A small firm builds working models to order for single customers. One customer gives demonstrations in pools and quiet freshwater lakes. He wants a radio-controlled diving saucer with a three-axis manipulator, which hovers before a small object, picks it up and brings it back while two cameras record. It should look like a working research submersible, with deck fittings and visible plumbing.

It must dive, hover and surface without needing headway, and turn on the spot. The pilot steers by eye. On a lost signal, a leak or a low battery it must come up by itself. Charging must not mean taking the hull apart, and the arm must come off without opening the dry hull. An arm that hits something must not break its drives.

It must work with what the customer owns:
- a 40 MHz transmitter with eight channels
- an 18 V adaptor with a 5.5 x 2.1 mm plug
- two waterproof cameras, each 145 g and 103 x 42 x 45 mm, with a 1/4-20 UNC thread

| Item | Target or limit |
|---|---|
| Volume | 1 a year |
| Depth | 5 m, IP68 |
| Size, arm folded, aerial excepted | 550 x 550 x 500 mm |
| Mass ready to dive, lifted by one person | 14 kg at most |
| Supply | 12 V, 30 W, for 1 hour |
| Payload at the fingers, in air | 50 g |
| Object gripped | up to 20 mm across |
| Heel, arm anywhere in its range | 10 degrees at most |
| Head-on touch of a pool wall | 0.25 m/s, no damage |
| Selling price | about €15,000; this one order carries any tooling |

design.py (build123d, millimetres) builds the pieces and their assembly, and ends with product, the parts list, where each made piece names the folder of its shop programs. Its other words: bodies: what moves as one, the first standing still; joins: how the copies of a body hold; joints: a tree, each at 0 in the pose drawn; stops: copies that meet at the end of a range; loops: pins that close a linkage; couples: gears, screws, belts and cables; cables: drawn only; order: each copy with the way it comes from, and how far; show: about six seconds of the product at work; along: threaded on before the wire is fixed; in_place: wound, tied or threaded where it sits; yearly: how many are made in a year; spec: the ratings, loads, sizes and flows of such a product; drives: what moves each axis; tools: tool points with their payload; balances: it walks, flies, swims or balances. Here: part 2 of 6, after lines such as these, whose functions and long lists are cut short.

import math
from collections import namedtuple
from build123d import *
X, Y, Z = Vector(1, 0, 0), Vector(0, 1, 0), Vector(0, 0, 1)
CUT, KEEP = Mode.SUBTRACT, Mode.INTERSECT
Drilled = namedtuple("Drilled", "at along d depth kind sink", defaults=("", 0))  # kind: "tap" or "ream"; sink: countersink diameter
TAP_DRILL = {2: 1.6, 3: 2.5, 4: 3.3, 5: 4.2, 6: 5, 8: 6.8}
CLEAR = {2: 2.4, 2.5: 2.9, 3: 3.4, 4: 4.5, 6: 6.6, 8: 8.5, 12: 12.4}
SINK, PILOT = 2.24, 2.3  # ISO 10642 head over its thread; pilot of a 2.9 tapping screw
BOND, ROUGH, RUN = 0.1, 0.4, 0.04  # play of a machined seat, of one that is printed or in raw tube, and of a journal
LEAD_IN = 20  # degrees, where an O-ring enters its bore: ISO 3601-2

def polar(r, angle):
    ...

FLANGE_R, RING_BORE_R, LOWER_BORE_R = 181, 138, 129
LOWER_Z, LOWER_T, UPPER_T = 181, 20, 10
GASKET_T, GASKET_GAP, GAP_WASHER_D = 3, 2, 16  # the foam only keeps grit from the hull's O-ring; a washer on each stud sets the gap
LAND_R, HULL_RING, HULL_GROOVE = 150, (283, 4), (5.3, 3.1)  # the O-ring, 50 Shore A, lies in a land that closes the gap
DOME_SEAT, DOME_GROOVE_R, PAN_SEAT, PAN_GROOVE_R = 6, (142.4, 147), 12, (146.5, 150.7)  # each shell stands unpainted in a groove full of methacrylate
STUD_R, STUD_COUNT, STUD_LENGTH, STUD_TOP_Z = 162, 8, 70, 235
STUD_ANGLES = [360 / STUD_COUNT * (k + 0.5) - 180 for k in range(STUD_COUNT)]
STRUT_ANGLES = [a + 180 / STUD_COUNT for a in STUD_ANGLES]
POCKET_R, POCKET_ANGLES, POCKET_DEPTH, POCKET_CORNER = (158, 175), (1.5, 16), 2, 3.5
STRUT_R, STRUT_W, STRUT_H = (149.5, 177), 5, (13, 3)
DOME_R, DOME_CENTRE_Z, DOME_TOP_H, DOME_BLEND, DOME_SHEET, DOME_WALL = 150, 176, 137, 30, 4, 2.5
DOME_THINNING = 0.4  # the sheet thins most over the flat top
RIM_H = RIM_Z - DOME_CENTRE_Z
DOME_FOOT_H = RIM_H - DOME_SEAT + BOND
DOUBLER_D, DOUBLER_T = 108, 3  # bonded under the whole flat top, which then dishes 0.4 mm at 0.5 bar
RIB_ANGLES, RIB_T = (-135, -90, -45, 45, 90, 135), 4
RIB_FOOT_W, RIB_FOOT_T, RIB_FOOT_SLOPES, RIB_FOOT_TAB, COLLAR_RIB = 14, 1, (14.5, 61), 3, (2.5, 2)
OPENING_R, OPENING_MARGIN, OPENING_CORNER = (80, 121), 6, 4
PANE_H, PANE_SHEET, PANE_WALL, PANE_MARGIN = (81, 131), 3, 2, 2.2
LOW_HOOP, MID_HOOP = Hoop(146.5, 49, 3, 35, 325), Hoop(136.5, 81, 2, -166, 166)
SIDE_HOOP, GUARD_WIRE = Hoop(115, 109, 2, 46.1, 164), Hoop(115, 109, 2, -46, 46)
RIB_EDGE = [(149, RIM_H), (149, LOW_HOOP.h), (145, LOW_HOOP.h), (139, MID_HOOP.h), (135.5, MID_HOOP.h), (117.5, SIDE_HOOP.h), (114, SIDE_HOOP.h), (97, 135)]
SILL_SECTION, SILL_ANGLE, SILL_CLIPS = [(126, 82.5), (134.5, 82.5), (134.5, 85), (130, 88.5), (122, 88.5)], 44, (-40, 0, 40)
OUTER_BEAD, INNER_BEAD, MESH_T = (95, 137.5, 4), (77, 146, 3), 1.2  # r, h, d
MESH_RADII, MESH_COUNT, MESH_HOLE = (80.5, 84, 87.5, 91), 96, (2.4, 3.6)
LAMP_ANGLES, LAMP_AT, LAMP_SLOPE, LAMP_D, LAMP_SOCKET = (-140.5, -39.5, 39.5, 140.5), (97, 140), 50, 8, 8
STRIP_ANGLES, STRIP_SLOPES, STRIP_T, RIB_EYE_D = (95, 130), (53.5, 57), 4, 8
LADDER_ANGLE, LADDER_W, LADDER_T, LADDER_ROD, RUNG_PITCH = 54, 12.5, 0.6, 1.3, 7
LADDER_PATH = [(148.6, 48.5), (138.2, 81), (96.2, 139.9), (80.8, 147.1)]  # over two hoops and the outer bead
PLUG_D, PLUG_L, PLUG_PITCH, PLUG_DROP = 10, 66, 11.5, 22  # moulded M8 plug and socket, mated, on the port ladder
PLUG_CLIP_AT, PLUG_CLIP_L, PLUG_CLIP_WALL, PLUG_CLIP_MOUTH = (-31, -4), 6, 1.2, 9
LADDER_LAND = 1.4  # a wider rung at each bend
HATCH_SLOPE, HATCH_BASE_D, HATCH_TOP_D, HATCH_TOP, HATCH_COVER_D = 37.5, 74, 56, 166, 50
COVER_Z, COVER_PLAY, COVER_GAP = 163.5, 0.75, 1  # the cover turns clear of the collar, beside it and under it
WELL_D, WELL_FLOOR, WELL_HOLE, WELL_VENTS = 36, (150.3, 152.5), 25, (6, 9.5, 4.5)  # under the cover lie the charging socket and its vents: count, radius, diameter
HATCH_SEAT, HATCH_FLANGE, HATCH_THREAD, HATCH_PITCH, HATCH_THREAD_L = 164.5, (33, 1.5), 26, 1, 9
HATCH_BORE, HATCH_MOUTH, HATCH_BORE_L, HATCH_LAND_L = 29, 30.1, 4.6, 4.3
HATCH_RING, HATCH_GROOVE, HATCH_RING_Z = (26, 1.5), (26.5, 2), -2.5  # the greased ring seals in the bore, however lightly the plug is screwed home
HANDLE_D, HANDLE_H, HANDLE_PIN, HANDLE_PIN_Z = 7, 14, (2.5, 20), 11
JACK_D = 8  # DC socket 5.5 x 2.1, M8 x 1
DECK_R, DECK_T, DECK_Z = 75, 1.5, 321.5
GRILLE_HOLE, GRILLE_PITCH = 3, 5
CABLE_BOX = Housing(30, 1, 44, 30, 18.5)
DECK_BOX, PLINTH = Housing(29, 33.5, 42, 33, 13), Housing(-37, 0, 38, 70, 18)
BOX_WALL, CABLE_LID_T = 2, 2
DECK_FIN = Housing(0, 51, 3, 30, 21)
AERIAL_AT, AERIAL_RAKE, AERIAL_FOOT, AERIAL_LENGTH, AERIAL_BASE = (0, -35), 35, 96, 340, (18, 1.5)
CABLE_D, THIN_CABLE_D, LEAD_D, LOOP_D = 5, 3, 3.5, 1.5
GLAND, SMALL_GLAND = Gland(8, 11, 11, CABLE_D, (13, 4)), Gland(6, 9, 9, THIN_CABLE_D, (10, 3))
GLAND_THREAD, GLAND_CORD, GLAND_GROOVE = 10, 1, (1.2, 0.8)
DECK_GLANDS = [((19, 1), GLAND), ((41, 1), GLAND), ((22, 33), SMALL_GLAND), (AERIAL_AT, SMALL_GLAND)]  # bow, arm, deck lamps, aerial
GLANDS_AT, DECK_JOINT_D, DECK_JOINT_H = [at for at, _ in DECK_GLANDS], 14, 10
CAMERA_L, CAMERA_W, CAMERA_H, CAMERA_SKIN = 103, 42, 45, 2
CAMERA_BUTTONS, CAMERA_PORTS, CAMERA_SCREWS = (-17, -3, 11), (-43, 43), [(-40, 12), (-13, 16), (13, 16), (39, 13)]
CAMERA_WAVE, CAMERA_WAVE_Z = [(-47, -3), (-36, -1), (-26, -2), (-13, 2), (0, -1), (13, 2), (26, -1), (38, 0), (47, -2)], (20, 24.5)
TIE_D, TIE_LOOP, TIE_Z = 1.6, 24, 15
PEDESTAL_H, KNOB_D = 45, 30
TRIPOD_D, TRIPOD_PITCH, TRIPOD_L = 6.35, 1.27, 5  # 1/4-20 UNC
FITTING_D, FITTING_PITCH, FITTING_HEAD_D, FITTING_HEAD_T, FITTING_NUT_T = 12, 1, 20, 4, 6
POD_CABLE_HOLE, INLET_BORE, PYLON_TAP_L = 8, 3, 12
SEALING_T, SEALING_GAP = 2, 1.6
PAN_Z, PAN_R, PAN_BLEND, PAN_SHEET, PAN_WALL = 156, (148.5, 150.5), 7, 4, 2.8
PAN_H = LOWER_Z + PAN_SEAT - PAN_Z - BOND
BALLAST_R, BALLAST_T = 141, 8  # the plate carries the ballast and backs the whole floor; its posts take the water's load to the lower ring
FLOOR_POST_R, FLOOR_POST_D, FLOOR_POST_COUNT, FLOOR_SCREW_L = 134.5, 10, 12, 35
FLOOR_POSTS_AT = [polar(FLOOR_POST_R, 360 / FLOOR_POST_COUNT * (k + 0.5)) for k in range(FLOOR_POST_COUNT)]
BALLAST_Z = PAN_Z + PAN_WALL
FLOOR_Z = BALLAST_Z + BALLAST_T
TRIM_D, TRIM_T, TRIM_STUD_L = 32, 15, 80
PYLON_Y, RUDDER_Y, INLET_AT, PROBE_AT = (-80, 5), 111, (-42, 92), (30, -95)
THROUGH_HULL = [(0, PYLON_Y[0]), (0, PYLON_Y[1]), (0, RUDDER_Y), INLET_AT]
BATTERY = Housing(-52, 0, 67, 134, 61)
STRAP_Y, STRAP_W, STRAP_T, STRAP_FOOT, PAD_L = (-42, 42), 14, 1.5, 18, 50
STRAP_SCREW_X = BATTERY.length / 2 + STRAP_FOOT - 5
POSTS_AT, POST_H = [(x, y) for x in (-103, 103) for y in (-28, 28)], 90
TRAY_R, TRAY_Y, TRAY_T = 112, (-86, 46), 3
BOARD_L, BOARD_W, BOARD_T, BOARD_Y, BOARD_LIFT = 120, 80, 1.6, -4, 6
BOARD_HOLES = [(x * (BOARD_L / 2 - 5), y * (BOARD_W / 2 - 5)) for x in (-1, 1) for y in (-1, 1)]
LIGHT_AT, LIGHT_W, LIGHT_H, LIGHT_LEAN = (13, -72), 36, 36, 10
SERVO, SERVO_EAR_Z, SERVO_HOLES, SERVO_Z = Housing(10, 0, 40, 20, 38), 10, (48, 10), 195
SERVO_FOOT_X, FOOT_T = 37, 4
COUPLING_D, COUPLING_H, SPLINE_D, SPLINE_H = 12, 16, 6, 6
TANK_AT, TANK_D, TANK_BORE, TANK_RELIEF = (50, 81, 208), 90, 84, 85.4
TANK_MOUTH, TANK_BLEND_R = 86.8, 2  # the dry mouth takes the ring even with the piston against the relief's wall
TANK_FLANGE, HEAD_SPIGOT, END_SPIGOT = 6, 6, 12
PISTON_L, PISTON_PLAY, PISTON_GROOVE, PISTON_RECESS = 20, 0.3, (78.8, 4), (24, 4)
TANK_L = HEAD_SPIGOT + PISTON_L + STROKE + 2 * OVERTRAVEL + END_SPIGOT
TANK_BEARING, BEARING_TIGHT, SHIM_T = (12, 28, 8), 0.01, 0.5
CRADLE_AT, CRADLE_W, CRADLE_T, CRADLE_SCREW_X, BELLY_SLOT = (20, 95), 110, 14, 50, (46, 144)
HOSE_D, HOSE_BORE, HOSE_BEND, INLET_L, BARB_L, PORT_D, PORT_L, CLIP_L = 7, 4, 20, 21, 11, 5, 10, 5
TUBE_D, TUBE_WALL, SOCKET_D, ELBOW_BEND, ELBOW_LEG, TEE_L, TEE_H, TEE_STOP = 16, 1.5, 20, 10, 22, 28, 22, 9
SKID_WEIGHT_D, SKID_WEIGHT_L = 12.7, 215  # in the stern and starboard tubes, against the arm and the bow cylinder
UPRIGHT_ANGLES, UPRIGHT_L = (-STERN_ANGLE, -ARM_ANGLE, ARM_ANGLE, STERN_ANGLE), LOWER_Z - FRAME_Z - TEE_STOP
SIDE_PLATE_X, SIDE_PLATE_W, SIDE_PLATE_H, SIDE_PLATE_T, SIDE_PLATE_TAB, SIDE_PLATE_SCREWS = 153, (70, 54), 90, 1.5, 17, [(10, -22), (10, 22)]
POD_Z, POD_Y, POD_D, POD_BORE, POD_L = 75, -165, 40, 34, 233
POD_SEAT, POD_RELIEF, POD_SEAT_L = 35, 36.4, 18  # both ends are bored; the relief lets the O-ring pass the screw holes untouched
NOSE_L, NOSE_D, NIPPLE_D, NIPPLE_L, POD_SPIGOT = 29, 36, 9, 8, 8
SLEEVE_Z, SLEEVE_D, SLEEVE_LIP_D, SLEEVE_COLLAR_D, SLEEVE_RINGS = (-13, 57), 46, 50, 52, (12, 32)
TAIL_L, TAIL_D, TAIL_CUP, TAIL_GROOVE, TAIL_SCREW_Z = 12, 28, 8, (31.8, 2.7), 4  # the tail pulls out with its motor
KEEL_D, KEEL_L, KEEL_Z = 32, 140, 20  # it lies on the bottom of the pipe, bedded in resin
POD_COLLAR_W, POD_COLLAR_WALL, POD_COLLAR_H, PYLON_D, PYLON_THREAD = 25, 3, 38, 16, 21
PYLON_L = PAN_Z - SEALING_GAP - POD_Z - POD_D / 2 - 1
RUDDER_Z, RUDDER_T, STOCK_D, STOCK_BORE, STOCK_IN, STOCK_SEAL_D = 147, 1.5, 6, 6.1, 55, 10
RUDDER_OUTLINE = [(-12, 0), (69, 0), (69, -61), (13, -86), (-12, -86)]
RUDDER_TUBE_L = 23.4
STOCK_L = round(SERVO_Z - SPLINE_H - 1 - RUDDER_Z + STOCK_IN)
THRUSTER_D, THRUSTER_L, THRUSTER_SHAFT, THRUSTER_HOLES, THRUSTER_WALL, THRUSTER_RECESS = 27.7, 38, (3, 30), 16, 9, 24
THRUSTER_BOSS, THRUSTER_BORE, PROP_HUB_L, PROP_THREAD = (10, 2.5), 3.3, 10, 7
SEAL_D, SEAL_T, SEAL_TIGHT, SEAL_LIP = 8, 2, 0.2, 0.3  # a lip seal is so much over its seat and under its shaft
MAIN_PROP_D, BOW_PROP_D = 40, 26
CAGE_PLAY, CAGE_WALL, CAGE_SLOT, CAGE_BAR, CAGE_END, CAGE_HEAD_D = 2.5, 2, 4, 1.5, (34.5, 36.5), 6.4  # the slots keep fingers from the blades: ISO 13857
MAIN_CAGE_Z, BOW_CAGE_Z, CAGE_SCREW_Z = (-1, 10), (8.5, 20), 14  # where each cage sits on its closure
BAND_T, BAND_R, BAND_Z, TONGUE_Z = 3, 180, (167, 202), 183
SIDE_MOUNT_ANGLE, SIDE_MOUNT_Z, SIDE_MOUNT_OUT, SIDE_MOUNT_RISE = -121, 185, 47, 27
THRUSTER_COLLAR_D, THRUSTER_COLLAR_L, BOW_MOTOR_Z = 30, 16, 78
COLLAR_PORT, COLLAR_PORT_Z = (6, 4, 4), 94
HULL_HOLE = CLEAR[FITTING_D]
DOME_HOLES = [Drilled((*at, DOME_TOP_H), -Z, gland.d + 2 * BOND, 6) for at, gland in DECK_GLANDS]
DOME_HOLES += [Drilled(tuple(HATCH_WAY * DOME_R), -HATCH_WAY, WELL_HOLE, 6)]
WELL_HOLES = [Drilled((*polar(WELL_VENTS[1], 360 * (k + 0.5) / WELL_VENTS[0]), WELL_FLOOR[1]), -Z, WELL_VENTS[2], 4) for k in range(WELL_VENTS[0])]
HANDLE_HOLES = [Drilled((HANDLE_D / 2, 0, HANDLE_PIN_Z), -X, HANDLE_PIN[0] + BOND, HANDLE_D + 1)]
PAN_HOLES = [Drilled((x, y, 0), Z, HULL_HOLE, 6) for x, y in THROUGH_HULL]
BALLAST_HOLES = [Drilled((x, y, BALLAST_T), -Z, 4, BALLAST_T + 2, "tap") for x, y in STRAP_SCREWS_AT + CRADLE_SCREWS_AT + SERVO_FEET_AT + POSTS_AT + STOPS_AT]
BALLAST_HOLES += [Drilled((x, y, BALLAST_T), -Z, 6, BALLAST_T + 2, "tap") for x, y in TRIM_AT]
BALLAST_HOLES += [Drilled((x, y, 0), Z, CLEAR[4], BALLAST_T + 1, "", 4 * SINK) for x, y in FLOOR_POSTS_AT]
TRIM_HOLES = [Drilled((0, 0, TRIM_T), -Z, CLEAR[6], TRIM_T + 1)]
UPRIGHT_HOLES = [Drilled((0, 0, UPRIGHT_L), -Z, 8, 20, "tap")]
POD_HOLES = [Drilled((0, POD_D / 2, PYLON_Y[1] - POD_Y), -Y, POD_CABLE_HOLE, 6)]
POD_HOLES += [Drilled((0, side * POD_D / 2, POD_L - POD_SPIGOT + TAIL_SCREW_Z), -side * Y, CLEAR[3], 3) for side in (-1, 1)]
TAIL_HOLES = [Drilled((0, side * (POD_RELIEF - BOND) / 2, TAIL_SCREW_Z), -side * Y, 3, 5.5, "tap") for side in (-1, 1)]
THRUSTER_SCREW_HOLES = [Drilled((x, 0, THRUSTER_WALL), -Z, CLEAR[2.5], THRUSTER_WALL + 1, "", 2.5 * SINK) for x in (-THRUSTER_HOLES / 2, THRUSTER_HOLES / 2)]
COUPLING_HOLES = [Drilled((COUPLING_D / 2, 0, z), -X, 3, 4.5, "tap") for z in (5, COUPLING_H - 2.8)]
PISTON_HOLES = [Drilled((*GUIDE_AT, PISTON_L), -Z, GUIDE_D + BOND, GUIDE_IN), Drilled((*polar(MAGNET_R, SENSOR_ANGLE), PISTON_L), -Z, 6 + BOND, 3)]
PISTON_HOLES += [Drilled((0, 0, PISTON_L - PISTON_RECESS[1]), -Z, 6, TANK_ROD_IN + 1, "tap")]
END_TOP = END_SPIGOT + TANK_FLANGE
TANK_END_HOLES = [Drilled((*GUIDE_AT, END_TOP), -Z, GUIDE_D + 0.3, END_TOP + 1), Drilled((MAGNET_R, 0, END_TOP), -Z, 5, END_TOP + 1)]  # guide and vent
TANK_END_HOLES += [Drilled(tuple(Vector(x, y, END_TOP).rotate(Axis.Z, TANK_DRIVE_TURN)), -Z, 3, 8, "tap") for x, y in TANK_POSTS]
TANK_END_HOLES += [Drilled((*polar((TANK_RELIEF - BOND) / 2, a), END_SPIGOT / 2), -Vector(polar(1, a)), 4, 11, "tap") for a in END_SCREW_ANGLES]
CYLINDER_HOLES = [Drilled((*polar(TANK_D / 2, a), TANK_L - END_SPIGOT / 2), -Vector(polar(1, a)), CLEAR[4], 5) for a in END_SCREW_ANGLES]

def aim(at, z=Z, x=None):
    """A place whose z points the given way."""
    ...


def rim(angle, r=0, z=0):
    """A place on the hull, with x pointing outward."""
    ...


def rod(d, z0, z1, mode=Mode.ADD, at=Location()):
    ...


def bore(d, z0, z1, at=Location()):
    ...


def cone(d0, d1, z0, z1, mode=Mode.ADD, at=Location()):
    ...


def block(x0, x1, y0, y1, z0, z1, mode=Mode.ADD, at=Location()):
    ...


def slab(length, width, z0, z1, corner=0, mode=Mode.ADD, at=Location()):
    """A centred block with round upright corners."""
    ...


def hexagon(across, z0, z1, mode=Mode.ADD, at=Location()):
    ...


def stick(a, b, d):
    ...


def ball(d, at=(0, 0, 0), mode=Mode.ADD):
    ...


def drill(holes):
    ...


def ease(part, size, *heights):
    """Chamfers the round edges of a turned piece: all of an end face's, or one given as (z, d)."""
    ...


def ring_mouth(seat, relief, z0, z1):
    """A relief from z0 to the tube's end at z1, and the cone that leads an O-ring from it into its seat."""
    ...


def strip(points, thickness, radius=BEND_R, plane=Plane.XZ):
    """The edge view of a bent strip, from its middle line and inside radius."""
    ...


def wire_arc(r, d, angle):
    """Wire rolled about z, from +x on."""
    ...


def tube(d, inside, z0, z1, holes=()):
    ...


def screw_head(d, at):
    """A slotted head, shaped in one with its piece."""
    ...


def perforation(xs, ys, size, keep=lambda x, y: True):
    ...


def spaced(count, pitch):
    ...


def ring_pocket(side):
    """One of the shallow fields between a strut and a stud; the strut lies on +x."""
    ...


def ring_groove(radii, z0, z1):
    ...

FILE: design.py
def make_upper_ring():
    with BuildPart() as part:
        rod(2 * FLANGE_R, 0, UPPER_T)
        bore(2 * RING_BORE_R, 0, UPPER_T)
        ring_groove(DOME_GROOVE_R, UPPER_T - DOME_SEAT, UPPER_T)
        fields = [rim(a, 0, UPPER_T) * field for field in (ring_pocket(-1).face(), ring_pocket(1).face()) for a in STRUT_ANGLES]
        extrude(fields, POCKET_DEPTH, dir=-Z, mode=CUT)
        with Locations([rim(a, STUD_R, UPPER_T) for a in STUD_ANGLES]):
            Hole(CLEAR[8] / 2)
    return part.part


SIDE_PLATE_SCREWS_AT = [(side * (SIDE_PLATE_X + x), y) for side in (-1, 1) for x, y in SIDE_PLATE_SCREWS]
STUD_HOLES = [Drilled((*polar(STUD_R, a - 90), 0), Z, 8, LOWER_T + 2.5, "tap") for a in STUD_ANGLES]
SIDE_PLATE_PILOTS = [Drilled((x, y, 0), Z, PILOT, 10) for x, y in SIDE_PLATE_SCREWS_AT]
FLOOR_POST_HOLES = [Drilled((x, y, 0), Z, 4, BALLAST_Z + FLOOR_SCREW_L - LOWER_Z + 1.5, "tap") for x, y in FLOOR_POSTS_AT]
LAND_TOP, HULL_GROOVE_R = LOWER_T + GASKET_GAP, (HULL_RING[0] / 2, HULL_RING[0] / 2 + HULL_GROOVE[0])


def make_lower_ring():
    with BuildPart() as part:
        rod(2 * FLANGE_R, 0, LOWER_T)
        rod(2 * LAND_R, LOWER_T, LAND_TOP)
        bore(2 * LOWER_BORE_R, 0, LAND_TOP)
        ring_groove(HULL_GROOVE_R, LAND_TOP - HULL_GROOVE[1], LAND_TOP)
        ring_groove(PAN_GROOVE_R, 0, PAN_SEAT)
        drill(STUD_HOLES + SIDE_PLATE_PILOTS + FLOOR_POST_HOLES)
    return part.part


def make_gasket():
    with BuildPart() as part:
        with BuildSketch():
            Circle(FLANGE_R - 0.5)
            Circle(LAND_R + 0.5, mode=CUT)
            with Locations([rim(a, STUD_R) for a in STUD_ANGLES]):
                Circle(GAP_WASHER_D / 2 + 0.5, mode=CUT)
        extrude(amount=GASKET_T)
    return part.part


def make_gap_washer():
    return tube(GAP_WASHER_D, CLEAR[8], 0, GASKET_GAP)


def dome_section(grow=0, foot=DOME_FOOT_H, top=DOME_TOP_H):
    """Half of the solid dome's section, grown or shrunk all round."""
    with BuildSketch(Plane.XZ) as section:
        Circle(DOME_R + grow)
        with Locations((0, foot)):
            Rectangle(4 * DOME_R, top + grow - foot, align=(Align.CENTER, Align.MIN), mode=KEEP)
        fillet(section.vertices().group_by(Axis.Y)[-1], DOME_BLEND + grow)
        Rectangle(2 * DOME_R, 2 * DOME_R, align=Align.MIN, mode=KEEP)
    return section.sketch


def window_opening():
    """The opening seen from above, between the two bow ribs."""
    with BuildSketch() as opening:
        Circle(OPENING_R[1])
        Circle(OPENING_R[0], mode=CUT)
        with Locations(Rot(0, 0, -135) * Pos(OPENING_MARGIN, OPENING_MARGIN)):
            Rectangle(DOME_R, DOME_R, align=Align.MIN, mode=KEEP)
        fillet(opening.vertices(), OPENING_CORNER)
    return opening.sketch


def make_dome():
    with BuildPart() as part:
        revolve(dome_section() - dome_section(-DOME_WALL, DOME_FOOT_H - 1, DOME_TOP_H + DOME_THINNING))
        extrude(window_opening(), DOME_R, mode=CUT)
        drill(DOME_HOLES)
    return part.part


def make_doubler():
    with BuildPart() as part:
        with BuildSketch():
            Circle(DOUBLER_D / 2)
            for at, gland in DECK_GLANDS:
                with Locations(at):
                    Circle(CLEAR[gland.d] / 2, mode=CUT)
        extrude(amount=DOUBLER_T)
    return part.part


def make_window():
    with BuildPart() as part:
        revolve(dome_section(BOND + PANE_WALL) - dome_section(BOND, DOME_FOOT_H - 1), revolution_arc=90)
        block(PANE_MARGIN, DOME_R, PANE_MARGIN, DOME_R, *PANE_H, KEEP)
    return part.part


def pan_section(shrink=0, top=PAN_H):
    flare = (PAN_R[1] - PAN_R[0]) / PAN_H
    with BuildSketch(Plane.XZ) as section:
        Polygon((0, shrink), (PAN_R[0] - shrink + flare * shrink, shrink), (PAN_R[0] - shrink + flare * top, top), (0, top), align=None)
        fillet(section.vertices().group_by(Axis.Y)[0].sort_by(Axis.X)[-1], PAN_BLEND - shrink)
    return section.sketch


def make_lower_hull():
    with BuildPart() as part:
        revolve(pan_section() - pan_section(PAN_WALL, PAN_H + 1))
        drill(PAN_HOLES)
    return part.part


def collar_section(grow=0):
    (r0, h0, d0), (r1, h1, d1) = OUTER_BEAD, INNER_BEAD
    half, ledge = MESH_T / 2 + grow, DECK_Z - DOME_CENTRE_Z
    with BuildSketch(Plane.XZ) as section:
        Polygon((r1, h1 - half), (r0, h0 - half), (r0, h0 + half), (r1, h1 + half), align=None)
        for r, h, d in (OUTER_BEAD, INNER_BEAD):
            with Locations((r, h)):
                Circle(d / 2 + grow)
        with Locations((DECK_R - 3 - grow, ledge - 1.5 - grow)):
            Rectangle(r1 - DECK_R + 3.5 + 2 * grow, 1.5 + 2 * grow, align=Align.MIN)
    return section.sketch


def make_rib():
    with BuildPart() as part:
        with BuildSketch(Plane.XZ) as outline:
            Polygon(*RIB_EDGE, OUTER_BEAD[:2], INNER_BEAD[:2], (INNER_BEAD[0], RIM_H), align=None)
            Circle(DOME_R + BOND, mode=CUT)
            for hoop in (LOW_HOOP, MID_HOOP, SIDE_HOOP):
                with Locations((hoop.r, hoop.h)):
                    Circle((hoop.d + BOND) / 2, mode=CUT)
        extrude(outline.sketch - collar_section(BOND / 2), RIB_T / 2, both=True)
    return part.part


def make_rib_foot():
    """A strip that lies on the dome, slotted for a rib."""
    r, (foot, head) = DOME_R + BOND, RIB_FOOT_SLOPES
    with BuildPart() as part:
        with BuildSketch(Plane.XZ):
            Circle(r + RIB_FOOT_T)
            Circle(r, mode=CUT)
            Polygon((0, 0), polar(2 * r, foot), polar(2 * r, head), align=None, mode=KEEP)
            with Locations(Rot(0, 0, head) * Pos(r, 0)):
                Rectangle(RIB_FOOT_T, RIB_FOOT_TAB, align=Align.MIN)
        extrude(amount=RIB_FOOT_W / 2, both=True)
        with BuildSketch(Plane.XZ):
            Polygon((0, 0), (2 * r, 0), polar(2 * r, head - 1), align=None)
        extrude(amount=(RIB_T + ROUGH) / 2, both=True, mode=CUT)
    return part.part


def make_hoop(hoop):
    return wire_arc(hoop.r, hoop.d, hoop.end - hoop.start)


def make_strut():
    with BuildPart() as part:
        with BuildSketch(Plane.XZ):
            Polygon((0, 0), (STRUT_R[1] - STRUT_R[0], 0), (STRUT_R[1] - STRUT_R[0], STRUT_H[1]), (0, STRUT_H[0]), align=None)
        extrude(amount=STRUT_W / 2, both=True)
        fillet(part.edges().sort_by(SortBy.LENGTH)[-2:], STRUT_W / 2 - 0.2)
    return part.part


def make_sill():
    with BuildPart() as part:
        for middle, half, grow in [(0, SILL_ANGLE, 0)] + [(a, 1.7, 0.8) for a in SILL_CLIPS]:
            with BuildSketch(Plane.XZ.rotated((0, 0, middle - half))):
                Polygon(*[(r + grow, h + grow * (h > SILL_SECTION[0][1])) for r, h in SILL_SECTION], align=None)
                Circle(DOME_R + PANE_WALL + 2 * BOND, mode=CUT)
            revolve(revolution_arc=2 * half)
    return part.part


LAMP_PLACES = [rim(a, LAMP_AT[0], LAMP_AT[1]) * Rot(0, 90 + LAMP_SLOPE, 0) for a in LAMP_ANGLES]


def make_mesh_collar():
    with BuildPart() as part:
        revolve(collar_section())
        for at in LAMP_PLACES:
            rod(LAMP_D + 2.7, 0, LAMP_SOCKET, at=at)
            bore(LAMP_D + ROUGH, 3, LAMP_SOCKET + 3, at)
            bore(2.4, -3, 3, at)
        meshes = [rim(360 * (k + 0.5) / MESH_COUNT, r, DOME_R - 10) for r in MESH_RADII for k in range(MESH_COUNT)]
        with Locations([at for at in meshes if all((at.position - lamp.position).length > LAMP_D + 1 for lamp in LAMP_PLACES)]):
            Box(*MESH_HOLE, 20, mode=CUT)
        foot, head = (Vector(r, 0, h) for r, h in LADDER_PATH[2:])
        for angle in (-LADDER_ANGLE, LADDER_ANGLE):  # a pad under each ladder's top
            slab(8, LADDER_W, (LADDER_T + BOND) / 2, 3.5, at=rim(angle) * aim((foot + head) / 2, (head - foot).cross(Y), head - foot))
        outer, inner = (Vector(r, 0, h) for r, h, _ in (OUTER_BEAD, INNER_BEAD))
        with Locations([rim(angle) * aim((outer + inner) / 2, Y.cross(inner - outer), inner - outer) for angle in RIB_ANGLES]):  # each rib runs on over the mesh
            Box((inner - outer).length, *COLLAR_RIB, align=(Align.CENTER, Align.CENTER, Align.MIN))
    return part.part


def make_light_strip():
    with BuildPart() as part:
        with BuildSketch(Plane.XZ):
            Circle(DOME_R + STRIP_T)
            Circle(DOME_R + BOND, mode=CUT)
            Polygon((0, 0), *(polar(2 * DOME_R, a) for a in STRIP_SLOPES), align=None, mode=KEEP)
        revolve(revolution_arc=STRIP_ANGLES[1] - STRIP_ANGLES[0])
    return part.part


def make_rib_eye():
    """Its tail lies down the rib's edge, along x."""
    with BuildPart() as part:
        slab(18, 2, 0, 1.6, at=Pos(8, 0))
        with Locations(aim((0, 0, RIB_EYE_D / 2 + 0.2), X)):
            Torus(RIB_EYE_D / 2 - 0.8, 0.8)
    return part.part


def make_ladder():
    corners = [Vector(r, 0, h) for r, h in LADDER_PATH]
    with BuildPart() as part:
        extrude(strip(LADDER_PATH, LADDER_T), LADDER_W / 2, both=True)
        for a, b in zip(corners, corners[1:]):
            span = (b - a).length - 2 * LADDER_LAND
            count = round(span / RUNG_PITCH)
            with Locations(aim((a + b) / 2, (b - a).cross(Y), b - a)), GridLocations(span / count, 0, count, 1):
                Box(span / count - LADDER_ROD, LADDER_W - 2 * LADDER_ROD, 2 * LADDER_T, mode=CUT)
    return part.part


def make_cable_plug():
    with BuildPart() as part:  # plug and socket as one piece
        rod(PLUG_D - 2.5, -PLUG_L / 2, PLUG_L / 2)
        rod(PLUG_D, 9 - PLUG_L / 2, PLUG_L / 2 - 9)
        for z in (-5, 0, 5):
            add(tube(PLUG_D + 1, PLUG_D - 1, z - 0.4, z + 0.4), mode=CUT)
        for z in (-PLUG_L / 2, PLUG_L / 2 - 10):
            bore(CABLE_D, z, z + 10)
    return part.part


PLUG_LIFT = PLUG_D / 2 + PLUG_CLIP_WALL


def make_plug_clip():
    """Its back lies on the ladder, at y = 0."""
    with BuildPart() as part:
        with BuildSketch():
            Rectangle(LADDER_W + 2, PLUG_LIFT, align=(Align.CENTER, Align.MAX))
            with Locations([(x, -PLUG_LIFT) for x in spaced(2, PLUG_PITCH)]):
                Circle(PLUG_LIFT - 0.05)
                Circle(PLUG_D / 2, mode=CUT)
                Rectangle(PLUG_CLIP_MOUTH, PLUG_D, align=(Align.CENTER, Align.MAX), mode=CUT)
        extrude(amount=PLUG_CLIP_L / 2, both=True)
    return part.part


def make_hatch_collar():
    """A fairing round the charging well; its origin is the dome's centre."""
    foot, mouth, ledge = math.sqrt(DOME_R ** 2 - (HATCH_BASE_D / 2) ** 2), HATCH_COVER_D / 2 + COVER_PLAY, COVER_Z - COVER_GAP
    with BuildPart() as part:
        with BuildSketch(Plane.XZ):
            with BuildLine():
                RadiusArc((HATCH_BASE_D / 2 - 1.5, foot + 3), (HATCH_TOP_D / 2, HATCH_TOP), -30)
                Polyline((HATCH_TOP_D / 2, HATCH_TOP), (mouth, HATCH_TOP), (mouth, ledge), (HATCH_COVER_D / 2 - 3, ledge), (HATCH_COVER_D / 2 - 3, ledge - 2), (HATCH_TOP_D / 2, ledge - 4),
                         (HATCH_BASE_D / 2 - 5, foot - 2), (HATCH_BASE_D / 2, foot - 2), (HATCH_BASE_D / 2, foot + 3), (HATCH_BASE_D / 2 - 1.5, foot + 3))
            make_face()
            Circle(DOME_R + BOND, mode=CUT)
        revolve()
    return part.part


def make_hatch_cover():
    """It rides on the plug's flange, round the handle."""
    with BuildPart() as part:
        with BuildSketch(Plane.XZ):
            with BuildLine():
                Polyline((0, 0), (HATCH_COVER_D / 2, 0), (HATCH_COVER_D / 2, 4), (HATCH_COVER_D / 2 - 1.5, 5.5), (HATCH_COVER_D / 2 - 4, 5.5), (HATCH_COVER_D / 2 - 5, 3.5))
                RadiusArc((HATCH_COVER_D / 2 - 5, 3.5), (3, 7.5), -52)
                Polyline((3, 7.5), (0, 7.5), (0, 0))
            make_face()
        revolve()
        for side in (-1, 1):
            stick((HANDLE_D / 2 + 2, side * 1.5, 7.8), (HATCH_COVER_D / 2 - 2, side * 4, 6), 2.6)
        stick((HATCH_COVER_D / 2 - 2.5, -6, 6), (HATCH_COVER_D / 2 - 2.5, 6, 6), 3.4)
        bore(WELL_D + 2 * COVER_PLAY, 0, HATCH_SEAT + HATCH_FLANGE[1] - COVER_Z)
        bore(HANDLE_D + ROUGH, 0, HANDLE_H)
    return part.part


def make_charging_well():
    """Cemented onto the dome, whose centre is its origin."""
    with BuildPart() as part:
        with BuildSketch(Plane.XZ):
            Rectangle(WELL_D / 2, HATCH_SEAT, align=Align.MIN)
            Circle(DOME_R + BOND, mode=CUT)
        revolve()
        bore(WELL_HOLE, DOME_R - 2, WELL_FLOOR[0])
        bore(JACK_D + 2 * BOND, *WELL_FLOOR)
        bore(HATCH_THREAD - HATCH_PITCH, WELL_FLOOR[1], HATCH_SEAT)
        bore(HATCH_THREAD, WELL_FLOOR[1] + 1.5 * HATCH_PITCH, HATCH_SEAT)
        bore(HATCH_BORE, HATCH_SEAT - HATCH_BORE_L, HATCH_SEAT)
        cone(HATCH_BORE, HATCH_MOUTH, HATCH_SEAT - (HATCH_MOUTH - HATCH_BORE) / 2 / math.tan(math.radians(LEAD_IN)), HATCH_SEAT, CUT)
        drill(WELL_HOLES)
    return part.part


HATCH_THREAD_Z = -HATCH_LAND_L - 1.5 * HATCH_PITCH


def make_hatch_plug():
    """Its flange seats on the well at z = 0; its stem, with a cross pin, is the handle."""
    groove_d, groove_w = HATCH_GROOVE
    with BuildPart() as part:
        rod(HANDLE_D, 0, HANDLE_H)
        rod(HATCH_FLANGE[0], 0, HATCH_FLANGE[1])
        rod(HATCH_BORE - BOND, -HATCH_LAND_L, 0)
        add(tube(HATCH_BORE, groove_d, HATCH_RING_Z - groove_w / 2, HATCH_RING_Z + groove_w / 2), mode=CUT)
        rod(HATCH_THREAD - 1.5 * HATCH_PITCH, HATCH_THREAD_Z, -HATCH_LAND_L)
        rod(HATCH_THREAD, -HATCH_THREAD_L, HATCH_THREAD_Z)
        ease(part, 0.7, -HATCH_THREAD_L, HANDLE_H)
        drill(HANDLE_HOLES)
    return part.part


def make_charging_socket():
    with BuildPart() as part:
        rod(10, 0, 2)
        rod(JACK_D, -8, 0)
        rod(6.5, -13, -8)
        bore(5.6, -7, 2)
        rod(2, -7, 0)
    return part.part


def covered(x, y, margin):
    return any(abs(x - h.x) < h.length / 2 + margin and abs(y - h.y) < h.width / 2 + margin for h in (CABLE_BOX, DECK_BOX, PLINTH, DECK_FIN))


def make_deck_grille():
    grid = spaced(2 * DECK_R // GRILLE_PITCH, GRILLE_PITCH)
    free = lambda x, y: math.hypot(x, y) < DECK_R - 4 and not covered(x, y, 0) and math.dist((x, y), AERIAL_AT) > AERIAL_BASE[0] / 2 + 1
    with BuildPart() as part:
        holes = [hole.outer_wire() for hole in perforation(grid, grid, GRILLE_HOLE, free)]
        holes += [Pos(at) * Wire.make_circle(DECK_JOINT_D / 2 + 1) for at in GLANDS_AT[:3]] + [Pos(AERIAL_AT) * Wire.make_circle(SMALL_GLAND.across / 2 + 1.5)]
        extrude(Face(Wire.make_circle(DECK_R), holes), DECK_T)
    return part.part


def hood(housing, corner=1.5):
    """A box that is open below."""
    slab(housing.length, housing.width, 0, housing.height, corner)
    slab(housing.length - 2 * BOX_WALL, housing.width - 2 * BOX_WALL, 0, housing.height - BOX_WALL, mode=CUT)


def make_cable_box():
    with BuildPart() as part:
        slab(CABLE_BOX.length, CABLE_BOX.width, 0, CABLE_BOX.height, 1.5)
        slab(CABLE_BOX.length - 2 * BOX_WALL, CABLE_BOX.width - 2 * BOX_WALL, 0, CABLE_BOX.height, mode=CUT)
        for x, _ in GLANDS_AT[:2]:
            slab(CABLE_D + 4, 3 * BOX_WALL, 3, CABLE_BOX.height, mode=CUT, at=Pos(x - CABLE_BOX.x, -CABLE_BOX.width / 2))
    return part.part


def make_cable_lid():
    with BuildPart() as part:
        slab(CABLE_BOX.length + 2, CABLE_BOX.width, 0, CABLE_LID_T, 1.5)
        extrude([Pos(0, 0, CABLE_LID_T) * hole for hole in perforation(spaced(9, 4), spaced(5, 4), 2.4)], -0.8, mode=CUT)
    return part.part


def make_deck_box():
    with BuildPart() as part:
        hood(DECK_BOX)
        slab(DECK_BOX.length, 0.8, DECK_BOX.height - 0.5, DECK_BOX.height, mode=CUT)
        slab(DECK_BOX.length, 10, 0, 8, mode=CUT)
    return part.part


def make_plinth():
    with BuildPart() as part:
        hood(PLINTH)
        for plane, count, depth in ((Plane.XZ, 8, PLINTH.width), (Plane.YZ, 16, PLINTH.length)):
            extrude([plane * hole for hole in perforation(spaced(count, 4), (4, 8, 12), 2)], depth, both=True, mode=CUT)
    return part.part


def make_deck_fin():
    with BuildPart() as part:
        slab(DECK_FIN.length + 4, DECK_FIN.width, 0, 1.5, 1)
        with BuildSketch(Plane.YZ) as outline:
            half = DECK_FIN.width / 2
            Polygon((-half, 0), (half, 0), (half, DECK_FIN.height), (-half, DECK_FIN.height - 5), align=None)
            fillet(outline.vertices().filter_by(lambda v: v.Y > 1), 2)
        extrude(amount=DECK_FIN.length / 2, both=True)
    return part.part


def make_sealing_washer():
    return tube(FITTING_HEAD_D, FITTING_D + 0.2, 0, SEALING_T)


def fitting(length):
    """Head and M12 x 1 shank of a hull fitting; the head bears at z = 0."""
    rod(FITTING_HEAD_D, -FITTING_HEAD_T, 0)
    rod(FITTING_D, 0, length)


def make_gland(gland):
    """It bears at z = 0, with a groove there for its O-ring."""
    with BuildPart() as part:  # body, insert and cap nut as one piece
        rod(gland.d, -GLAND_THREAD, gland.height)
        hexagon(gland.across, 0, 3)
        hexagon(gland.across, 4, gland.height - 1.5)
        cone(gland.across - 0.5, gland.d + 0.5, gland.height - 1.5, gland.height)
        add(tube(gland.d + 2 * GLAND_GROOVE[0], gland.d, 0, GLAND_GROOVE[1]), mode=CUT)
        bore(gland.cable, -GLAND_THREAD, gland.height)
    return part.part


def make_deck_joint():
    """Seals the end of the deck cable, where the lamps' wires leave it."""
    with BuildPart() as part:
        rod(DECK_JOINT_D, 0, DECK_JOINT_H)
        fillet(part.edges().sort_by(Axis.Z)[-1], 1.5)
        bore(THIN_CABLE_D, 0, DECK_JOINT_H - 2)
        bore(4, -DECK_JOINT_D, DECK_JOINT_D, aim((0, 0, DECK_JOINT_H - 4), X))
    return part.part


def make_inlet():
    with BuildPart() as part:
        fitting(INLET_L)
        rod(HOSE_BORE + 0.5, INLET_L, INLET_L + BARB_L)
        bore(INLET_BORE, -FITTING_HEAD_T, INLET_L + BARB_L)
        ease(part, 0.7, (-FITTING_HEAD_T, FITTING_HEAD_D), (INLET_L, FITTING_D))
        ease(part, 0.3, (INLET_L + BARB_L, HOSE_BORE + 0.5))
    return part.part


def make_rudder_tube():
    with BuildPart() as part:
        fitting(RUDDER_TUBE_L)
        bore(STOCK_BORE, -FITTING_HEAD_T, RUDDER_TUBE_L)
        bore(STOCK_SEAL_D, -FITTING_HEAD_T, SEAL_T - FITTING_HEAD_T)
        ease(part, 0.7, (-FITTING_HEAD_T, FITTING_HEAD_D), (RUDDER_TUBE_L, FITTING_D))
        ease(part, 0.3, (-FITTING_HEAD_T, STOCK_SEAL_D))
    return part.part


def make_front_pylon():
    with BuildPart() as part:
        fitting(PYLON_THREAD)
        rod(PYLON_D, -PYLON_L, 0)
        ease(part, 0.5, -PYLON_L, PYLON_THREAD)
    return part.part


def make_pylon():
    """The aft one, which is bored for the motor's cable and tapped for its gland."""
    with BuildPart() as part:
        add(make_front_pylon())
        bore(TAP_DRILL[GLAND.d], -PYLON_L, PYLON_THREAD)
        bore(GLAND.d, PYLON_THREAD - PYLON_TAP_L, PYLON_THREAD)
        ease(part, 0.5, (-PYLON_L, TAP_DRILL[GLAND.d]))
    return part.part


# Cameras and aerial

def camera_section(inset):
    with BuildSketch(Plane.XZ) as section:
        with Locations((0, CAMERA_H - CAMERA_W / 2)):
            Circle(CAMERA_W / 2 - inset)
        Rectangle(CAMERA_W - 2 * inset, CAMERA_H - CAMERA_W / 2, align=(Align.CENTER, Align.MIN))
        fillet(section.vertices().group_by(Axis.Y)[0], 6)
    return section.sketch

def make_camera():
    with BuildPart() as part:
        extrude(camera_section(CAMERA_SKIN), CAMERA_L / 2, both=True)
        fillet(part.edges().group_by(Axis.Y)[0] + part.edges().group_by(Axis.Y)[-1], 2)
        front, back = (aim((0, side * CAMERA_L / 2, CAMERA_H / 2 - 1.5), side * Y, X) for side in (-1, 1))
        for end in (front, back):
            rod(34, 0, 2, at=end)
            cone(27, 30, 0, 2, CUT, end)
        rod(8, 0, 1.2, at=front * Pos(0, -2))
        for angle in range(0, 360, 60):
            bore(4, -0.6, 0, front * Pos(polar(9.5, angle)))
        slab(4, 26, 0, 5, 1.5, at=back)
        bore(TIE_D + ROUGH, -3, 3, aim((0, CAMERA_L / 2 + 3.2, TIE_Z), X))
        bore(TRIPOD_D, 0, TRIPOD_L + 1)
    return part.part


def make_camera_shell():
    with BuildPart() as part:
        extrude(camera_section(0), CAMERA_L / 2 - 2, both=True)
        fillet(part.edges().group_by(Axis.Y)[0] + part.edges().group_by(Axis.Y)[-1], 1.5)
        extrude(camera_section(CAMERA_SKIN), CAMERA_L, both=True, mode=CUT)
        with BuildSketch(Plane.YZ):
            with BuildLine():
                ThreePointArc((-CAMERA_L / 2, 6.5), (0, 11.5), (CAMERA_L / 2, 7.5))
                Polyline((CAMERA_L / 2, 7.5), (CAMERA_L / 2, -1), (-CAMERA_L / 2, -1), (-CAMERA_L / 2, 6.5))
            make_face()
        extrude(amount=CAMERA_W, both=True, mode=CUT)
        for side in (-1, 1):
            flank = aim((side * CAMERA_W / 2, 0, 0), side * X, side * Y)
            for y, z in CAMERA_SCREWS:
                bore(4.5, -1.5, 0.5, flank * Pos(side * y, z))
                rod(3.4, -1.5, -0.5, at=flank * Pos(side * y, z))
            for height in CAMERA_WAVE_Z:
                wave = strip([(y, height + z) for y, z in CAMERA_WAVE], 0.7, 10, Plane.YZ.offset(side * CAMERA_W / 2))
                extrude(wave, 0.6, both=True, mode=CUT)
        for y in CAMERA_PORTS:
            bore(5, CAMERA_H - 1.2, CAMERA_H, Pos(0, y))
        for y in CAMERA_BUTTONS:
            rod(7, CAMERA_H - 1, CAMERA_H + 2, at=Pos(0, y))
    return part.part


def star_knob(z0, z1):
    with BuildSketch(Plane.XY.offset(z0)) as outline:
        Circle(KNOB_D / 2)
        with PolarLocations(KNOB_D / 2 + 1, 6):
            Circle(4.5, mode=CUT)
    extrude(outline.sketch, z1 - z0)


def make_pedestal():
    with BuildPart() as part:
        slab(PLINTH.length - 4, 54, 0, 5, 3)
        rod(19, 5, 8)
        star_knob(8, 21)
        cone(8, 16, 21, PEDESTAL_H - 4)
        for plane in (Plane.XZ, Plane.YZ):
            with BuildSketch(plane):
                Polygon((-4.5, 21), (4.5, 21), (9.8, PEDESTAL_H - 4), (-9.8, PEDESTAL_H - 4), align=None)
            extrude(amount=1, both=True)
        for y in (-21, 21):
            screw_head(6, Pos(0, y, 5))
        slab(20, 48, PEDESTAL_H - 4, PEDESTAL_H, 2, at=Pos(0, -4))
        slab(10, 3, 0, 11, at=aim((0, 18, PEDESTAL_H - 2), (0, 1, -1), X))
        rod(TRIPOD_D, PEDESTAL_H, PEDESTAL_H + TRIPOD_L)
    return part.part


def make_side_mount():
    """Its z points away from the stern band, its y up."""
    with BuildPart() as part:
        slab(46, 24, 0, 4, 4)
        block(-23, 23, -8, 8, -2, 0)
        bore(2 * (BAND_R + BAND_T + BOND), -20, 20, aim((0, 0, -BAND_R - BAND_T), Y))
        rod(17, 4, 10)
        star_knob(10, 22)
        rod(8, 22, SIDE_MOUNT_OUT)
        riser = aim((0, 0, SIDE_MOUNT_OUT), Y, X)
        cone(11, 17, -5, SIDE_MOUNT_RISE - 4, at=riser)
        rod(28, SIDE_MOUNT_RISE - 4, SIDE_MOUNT_RISE, at=riser)
        rod(TRIPOD_D, SIDE_MOUNT_RISE, SIDE_MOUNT_RISE + TRIPOD_L, at=riser)
    return part.part


RAKED = Rot(-AERIAL_RAKE, 0, 0)


def make_aerial_foot():
    with BuildPart() as part:
        rod(11, -6, 26, at=RAKED)
        for z in (20, 25):
            rod(13, z, z + 3, at=RAKED)
        cone(10, 4.5, 28, 42, at=RAKED)
        rod(4.5, 42, AERIAL_FOOT, at=RAKED)
        for z in range(50, AERIAL_FOOT - 2, 4):
            rod(6.2, z, z + 2.2, at=RAKED)
        split(bisect_by=Plane.XY)
        rod(AERIAL_BASE[0], 0, AERIAL_BASE[1])
        bore(2, AERIAL_FOOT - 10, AERIAL_FOOT, RAKED)
    return part.part


def make_aerial_whip():
    with BuildPart() as part:
        rod(2, AERIAL_FOOT - 10, AERIAL_LENGTH)
        rod(3.6, AERIAL_FOOT, AERIAL_FOOT + 58)
        ball(4, (0, 0, AERIAL_LENGTH))
    return part.part


# Frame, pod and rudder

def make_elbow():
    with BuildPart() as part:
        with BuildSketch(Plane.XZ.offset(-ELBOW_BEND)):
            Circle(SOCKET_D / 2 - 0.7)
            Circle(TUBE_D / 2 - TUBE_WALL, mode=CUT)
        revolve(axis=Axis((ELBOW_BEND, ELBOW_BEND, 0), Z), revolution_arc=90)
        for way in (X, Y):
            rod(SOCKET_D, ELBOW_BEND, ELBOW_LEG, at=aim((0, 0, 0), way))
            bore(TUBE_D + BOND, ELBOW_BEND + 0.8, ELBOW_LEG, aim((0, 0, 0), way))
            bore(TUBE_D - 2 * TUBE_WALL, ELBOW_BEND, ELBOW_LEG, aim((0, 0, 0), way))
    return part.part


def make_tee():
    with BuildPart() as part:
        rod(SOCKET_D, -TEE_L / 2, TEE_L / 2, at=aim((0, 0, 0), X))
        rod(SOCKET_D - 0.4, 0, TEE_H)
        bore(TUBE_D + BOND, -TEE_L / 2, TEE_L / 2, aim((0, 0, 0), X))
        bore(TUBE_D + BOND, TEE_STOP, TEE_H)
    return part.part


def make_frame_tube(length):
    return tube(TUBE_D, TUBE_D - 2 * TUBE_WALL, -length / 2, length / 2)


def make_skid_weight():
    return tube(SKID_WEIGHT_D, 0, -SKID_WEIGHT_L / 2, SKID_WEIGHT_L / 2)


def make_upright():
    return tube(TUBE_D, 0, 0, UPRIGHT_L, UPRIGHT_HOLES)


def make_side_plate():
    t, (top, bottom) = SIDE_PLATE_T, SIDE_PLATE_W
    with BuildPart() as part:
        extrude(strip([(SIDE_PLATE_TAB, -t / 2), (0, -t / 2), (0, -SIDE_PLATE_H)], t), top / 2, both=True)
        with BuildSketch(Plane.YZ) as outline:
            Polygon((-top / 2, 0), (-top / 2, -20), (-bottom / 2, -SIDE_PLATE_H), (bottom / 2, -SIDE_PLATE_H), (top / 2, -20), (top / 2, 0), align=None)
            fillet(outline.vertices().group_by(Axis.Y)[0], 6)
        extrude(amount=2 * SIDE_PLATE_TAB, both=True, mode=KEEP)
        for x, y in SIDE_PLATE_SCREWS:
            bore(CLEAR[3], -t, 0, Pos(x, y))
    return part.part


def make_pod_tube():
    with BuildPart() as part:
        add(tube(POD_D, POD_BORE, 0, POD_L))
        bore(POD_SEAT, 0, POD_SPIGOT + 1)
        bore(POD_SEAT, POD_L - POD_SEAT_L, POD_L)
        ring_mouth(POD_SEAT, POD_RELIEF, POD_L - POD_SPIGOT, POD_L)
        ease(part, 0.4, (0, POD_SEAT), (POD_L, POD_RELIEF))
        drill(POD_HOLES)
    return part.part


def make_pod_nose():
    with BuildPart() as part:
        with BuildSketch(Plane.XZ):
            with BuildLine():
                spigot, tip = (POD_SEAT - BOND) / 2, NOSE_L + NIPPLE_L
                Polyline((0, tip), (0, -POD_SPIGOT), (spigot - 0.5, -POD_SPIGOT), (spigot, 0.5 - POD_SPIGOT), (spigot, 0), (POD_D / 2, 0), (POD_D / 2, 3), (NOSE_D / 2, 5), (NOSE_D / 2, 10))
                TangentArc((NOSE_D / 2, 10), (NIPPLE_D / 2, NOSE_L), tangent=(0, 1))
                Line((NIPPLE_D / 2, NOSE_L), (NIPPLE_D / 2, tip - 4))
                RadiusArc((NIPPLE_D / 2, tip - 4), (NIPPLE_D / 2 - 4, tip), -4)
                Line((NIPPLE_D / 2 - 4, tip), (0, tip))
            make_face()
        revolve()
    return part.part


def make_pod_sleeve():
    z0, z1 = SLEEVE_Z
    with BuildPart() as part:
        rod(SLEEVE_D, z0, z1)
        rod(SLEEVE_LIP_D, z0, z0 + 3)
        rod(SLEEVE_COLLAR_D, z1 - 9, z1)
        for z in SLEEVE_RINGS:
            add(tube(SLEEVE_D + 1, SLEEVE_D - 1, z, z + 2), mode=CUT)
        bore(POD_D + ROUGH, z0, z1)
        ease(part, 0.5, z0, z1)
    return part.part


def motor_seat(length):
    """Pilot, shaft hole, lip seal seat and screw recess of a thruster; the motor bears at z = 0."""
    bore(THRUSTER_BOSS[0] + BOND, 0, THRUSTER_BOSS[1] + 0.5)
    bore(THRUSTER_BORE, 0, length)
    bore(SEAL_D, THRUSTER_WALL - SEAL_T, length)
    bore(THRUSTER_RECESS, THRUSTER_WALL, length)


def make_pod_tail():
    groove_d, groove_w = TAIL_GROOVE
    with BuildPart() as part:
        rod(POD_SEAT - BOND, -TAIL_CUP, 0.5)
        rod(POD_RELIEF - BOND, 0.5, POD_SPIGOT)
        add(tube(POD_SEAT, groove_d, -(TAIL_CUP + groove_w) / 2, (groove_w - TAIL_CUP) / 2), mode=CUT)
        bore(THRUSTER_D + 0.5, -TAIL_CUP, 0)
        rod(POD_D, POD_SPIGOT, POD_SPIGOT + 2)
        cone(POD_D, TAIL_D, POD_SPIGOT + 2, POD_SPIGOT + TAIL_L)
        motor_seat(POD_SPIGOT + TAIL_L)
        ease(part, 0.4, (-TAIL_CUP, POD_SEAT - BOND), (THRUSTER_WALL, SEAL_D))
        drill(THRUSTER_SCREW_HOLES + TAIL_HOLES)
    return part.part


def cage_screws(seat, z, along):
    """Where the heads of a cage's two screws bear."""
    return [aim(along * (side * (seat / 2 + CAGE_WALL)) + Z * z, along * side) for side in (-1, 1)]


def cage(seat, prop_d, seat_z, screws):
    """A slotted drum round a propeller; the motor bears at z = 0."""
    (z0, z1), (floor, end), inside, pitch = seat_z, CAGE_END, prop_d + 2 * CAGE_PLAY, CAGE_SLOT + CAGE_BAR
    count = int(math.pi * inside / pitch)
    with BuildPart() as part:
        rod(inside + 2 * CAGE_WALL, z0, end)
        bore(seat + ROUGH, z0, z1)
        bore(inside, z1, floor)
        ease(part, 0.5, z0, end)
        with Locations([rim(360 * k / count, (inside + CAGE_WALL) / 2, (z1 + floor) / 2) for k in range(count)]):
            Box(2 * CAGE_WALL, CAGE_SLOT, floor - z1 - 3, mode=CUT)
        for x in spaced(int(inside / pitch), pitch):
            reach = math.sqrt((inside / 2 - 1) ** 2 - (abs(x) + CAGE_SLOT / 2) ** 2)
            for side in (-1, 1):
                block(x - CAGE_SLOT / 2, x + CAGE_SLOT / 2, side * CAGE_BAR / 2, side * reach, floor - 1, end + 1, CUT)
        for at in screws:
            bore(CLEAR[3], -CAGE_WALL - 1, 0, at)
            bore(CAGE_HEAD_D, 0, 2 * CAGE_WALL, at)
    return part.part


def make_main_cage():
    """The tail's own screws hold it."""
    return cage(POD_D, MAIN_PROP_D, MAIN_CAGE_Z, cage_screws(POD_D, TAIL_SCREW_Z, Y))


def make_bow_cage():
    """Notched for the dummy hoses' port."""
    length, width, _ = COLLAR_PORT
    with BuildPart() as part:
        add(cage(THRUSTER_COLLAR_D, BOW_PROP_D, BOW_CAGE_Z, cage_screws(THRUSTER_COLLAR_D, CAGE_SCREW_Z, X)))
        block(-length / 2 - ROUGH, length / 2 + ROUGH, THRUSTER_COLLAR_D / 4, THRUSTER_COLLAR_D, BOW_CAGE_Z[0] - 1, COLLAR_PORT_Z + width / 2 + ROUGH - BOW_MOTOR_Z, CUT)
    return part.part


def make_keel_weight():
    return tube(KEEL_D, 0, 0, KEEL_L)


def pod_collar_outline():
    with BuildSketch() as outline:
        Circle(POD_D / 2 + POD_COLLAR_WALL)
        Rectangle(POD_COLLAR_W, POD_COLLAR_H, align=(Align.CENTER, Align.MIN))
        fillet(outline.vertices().filter_by(lambda v: 1 < v.Y < POD_COLLAR_H - 1), 6)
    return outline.sketch


def make_pod_collar():
    """Solvent-welded to the pipe."""
    with BuildPart() as part:
        extrude(pod_collar_outline(), POD_COLLAR_W / 2, both=True)
        bore(POD_D + ROUGH, -POD_COLLAR_W / 2, POD_COLLAR_W / 2)
        bore(PYLON_D + 2 * BOND, POD_D / 2 + 1, POD_COLLAR_H, aim((0, 0, 0), Y))
        bore(POD_CABLE_HOLE, 0, POD_COLLAR_H, aim((0, 0, 0), Y))
    return part.part


def make_rudder():
    with BuildPart() as part:
        with BuildSketch(Plane.YZ) as outline:
            Polygon(*RUDDER_OUTLINE[::-1], align=None)
            fillet(outline.vertices(), 6)
            Rectangle(STOCK_D + 2 * BOND, 2 * STOCK_IN, mode=CUT)
        extrude(amount=RUDDER_T / 2, both=True)
    return part.part


def make_rudder_stock():
    return tube(STOCK_D, 0, 0, STOCK_L)


def make_rudder_coupling():
    with BuildPart() as part:
        rod(COUPLING_D, 0, COUPLING_H)
        bore(STOCK_BORE, 0, COUPLING_H)
        ease(part, 0.4, 0, COUPLING_H)
        drill(COUPLING_HOLES)
    return part.part


SERVO_SCREWS_AT = [(SERVO.x + x * SERVO_HOLES[0] / 2, y * SERVO_HOLES[1] / 2) for x in (-1, 1) for y in (-1, 1)]


def make_servo():
    """A standard servo, output down."""
    with BuildPart() as part:
        slab(SERVO.length, SERVO.width, 0, SERVO.height, 1.5, at=Pos(SERVO.x, 0))
        slab(SERVO_HOLES[0] + 7, SERVO.width - 1, SERVO_EAR_Z, SERVO_EAR_Z + 2.5, 1, at=Pos(SERVO.x, 0))
        for x, y in SERVO_SCREWS_AT:
            bore(CLEAR[3], SERVO_EAR_Z, SERVO_EAR_Z + 2.5, Pos(x, y))
        bore(SPLINE_D + BOND, 0, 6)
    return part.part


def make_servo_bracket():
    """Stands under one of the servo's ears; its origin is under the servo's middle."""
    top, inner, leg, toe = SERVO_Z + SERVO_EAR_Z - FLOOR_Z, SERVO.length / 2 + 0.5, SERVO_FOOT_X - 6, SERVO_FOOT_X + 5
    with BuildPart() as part:
        with BuildSketch(Plane.XZ):
            Polygon((leg - 6, 0), (toe, 0), (toe, FOOT_T), (leg, FOOT_T), (leg, top), (inner, top), (inner, top - 10), (leg - 6, top - 16), align=None)
        extrude(amount=SERVO.width / 2, both=True)
        bore(CLEAR[4], 0, FOOT_T, Pos(SERVO_FOOT_X, 0))
        for y in spaced(2, SERVO_HOLES[1]):
            bore(PILOT, top - 8.5, top, Pos(SERVO_HOLES[0] / 2, y))
    return part.part


# Chassis and electrics

def make_ballast_plate():
    with BuildPart() as part:
        with BuildSketch():
            Circle(BALLAST_R)
            with Locations((TANK_AT[0], TANK_AT[1] - TANK_L / 2)):
                RectangleRounded(*BELLY_SLOT, 8, mode=CUT)
            with Locations(THROUGH_HULL):
                Circle(HULL_HOLE / 2, mode=CUT)
            with Locations(PROBE_AT):
                Circle(12, mode=CUT)
        extrude(amount=BALLAST_T)
        drill(BALLAST_HOLES)
    return part.part


def make_floor_post():
    return tube(FLOOR_POST_D, CLEAR[4], 0, LOWER_Z - FLOOR_Z)


def make_trim_weight():
    return tube(TRIM_D, 0, 0, TRIM_T, TRIM_HOLES)


TERMINALS_AT = [(side * 20, BATTERY.width / 2 - 9) for side in (-1, 1)]


def make_battery():
    with BuildPart() as part:
        slab(BATTERY.length, BATTERY.width, 0, BATTERY.height, 3)
        fillet(part.edges().group_by(Axis.Z)[-1], 2.2)
        for x, y in TERMINALS_AT:
            slab(4.8, 0.8, BATTERY.height, BATTERY.height + 6, at=Pos(x, y))  # Faston 187
    return part.part


def make_battery_strap():
    t, side, top = STRAP_T, (BATTERY.length + STRAP_T) / 2 + 1.5, BATTERY.height + GASKET_GAP + STRAP_T / 2
    end = BATTERY.length / 2 + STRAP_FOOT
    with BuildPart() as part:
        extrude(strip([(-end, t / 2), (-side, t / 2), (-side, top), (side, top), (side, t / 2), (end, t / 2)], t), STRAP_W / 2, both=True)
        for x in (-STRAP_SCREW_X, STRAP_SCREW_X):
            bore(CLEAR[4], 0, t, Pos(x, 0))
    return part.part


def make_battery_pad():
    with BuildPart() as part:
        slab(PAD_L, STRAP_W, 0, GASKET_T)
    return part.part


def make_tray():
    with BuildPart() as part:
        with BuildSketch() as outline:
            Circle(TRAY_R)
            with Locations((0, sum(TRAY_Y) / 2)):
                Rectangle(2 * TRAY_R + 2, TRAY_Y[1] - TRAY_Y[0], mode=KEEP)
            fillet(outline.vertices().filter_by(lambda v: abs(v.Y) > 1), 6)
            with Locations(POSTS_AT):
                Circle(CLEAR[4] / 2, mode=CUT)
            with Locations([(x, y + BOARD_Y) for x, y in BOARD_HOLES]):
                Circle(CLEAR[3] / 2, mode=CUT)
            with Locations((0, BOARD_Y - BOARD_W / 2 - 12)):
                SlotOverall(110, 16, mode=CUT)
        extrude(amount=TRAY_T)
    return part.part


def make_controller():
    with BuildPart() as part:
        slab(BOARD_L, BOARD_W, 0, BOARD_T)
        with Locations(BOARD_HOLES):
            Hole(3.2 / 2)
    return part.part


def make_light_board():
    with BuildPart() as part:
        slab(LIGHT_W, LIGHT_H, 0, BOARD_T, at=Pos(0, LIGHT_H / 2))
    return part.part


LIGHT_SEAT = Pos(0, 0, 2) * Rot(90 - LIGHT_LEAN, 0, 0)


def make_light_foot():
    with BuildPart() as part:
        slab(LIGHT_W + 6, 12, 0, 6, 2, at=Pos(0, -2))
        slab(LIGHT_W + 2 * ROUGH, 20, -ROUGH / 2, BOARD_T + ROUGH / 2, mode=CUT, at=LIGHT_SEAT * Pos(0, 10))
    return part.part


# Piston tank

def make_tank_cylinder():
    """Lead-ins at both ends of the bore and at the mouth of the relief, each blended into its diameter: ISO 3601-2."""
    outside, seat, relief, mouth = TANK_D / 2, TANK_BORE / 2, TANK_RELIEF / 2, TANK_MOUTH / 2
    slope, relief_z = math.tan(math.radians(LEAD_IN)), TANK_L - END_SPIGOT
    seat_lead, mouth_lead = (relief - seat) / slope, (mouth - relief) / slope
    wet, dry, entry = (seat, seat_lead), (seat, relief_z - seat_lead), (relief, TANK_L - mouth_lead)
    with BuildPart() as part:
        with BuildSketch(Plane.XZ) as section:
            Polygon((relief, 0), (outside, 0), (outside, TANK_L), (mouth, TANK_L), entry, (relief, relief_z), dry, wet, align=None)
            fillet([section.vertices().sort_by_distance(corner)[0] for corner in (wet, dry, entry)], TANK_BLEND_R)
        revolve()
        drill(CYLINDER_HOLES)
    return part.part


def make_tank_head():
    with BuildPart() as part:
        rod(TANK_D, -TANK_FLANGE, 0)
        rod(TANK_BORE - BOND, 0, HEAD_SPIGOT)
        bore(PORT_D, -TANK_FLANGE, HEAD_SPIGOT)
        ease(part, 0.5, (-TANK_FLANGE, TANK_D), (HEAD_SPIGOT, TANK_BORE - BOND))
    return part.part


def make_tank_end():
    with BuildPart() as part:
        rod(TANK_RELIEF - BOND, 0, END_SPIGOT)
        rod(TANK_D, END_SPIGOT, END_TOP)
        bore(TANK_BEARING[1] - 3, 0, END_TOP)
        bore(TANK_BEARING[1] + RUN, 0, TANK_BEARING[2])
        ease(part, 0.5, 0, END_TOP)
        drill(TANK_END_HOLES)
    return part.part


def make_piston():
    (groove_d, groove_w), (recess_d, recess) = PISTON_GROOVE, PISTON_RECESS
    with BuildPart() as part:
        rod(TANK_BORE - PISTON_PLAY, 0, PISTON_L)
        add(tube(TANK_BORE, groove_d, (PISTON_L - groove_w) / 2, (PISTON_L + groove_w) / 2), mode=CUT)
        bore(recess_d, PISTON_L - recess, PISTON_L)
        ease(part, 0.8, 0, (PISTON_L, TANK_BORE - PISTON_PLAY))
        drill(PISTON_HOLES)
    return part.part
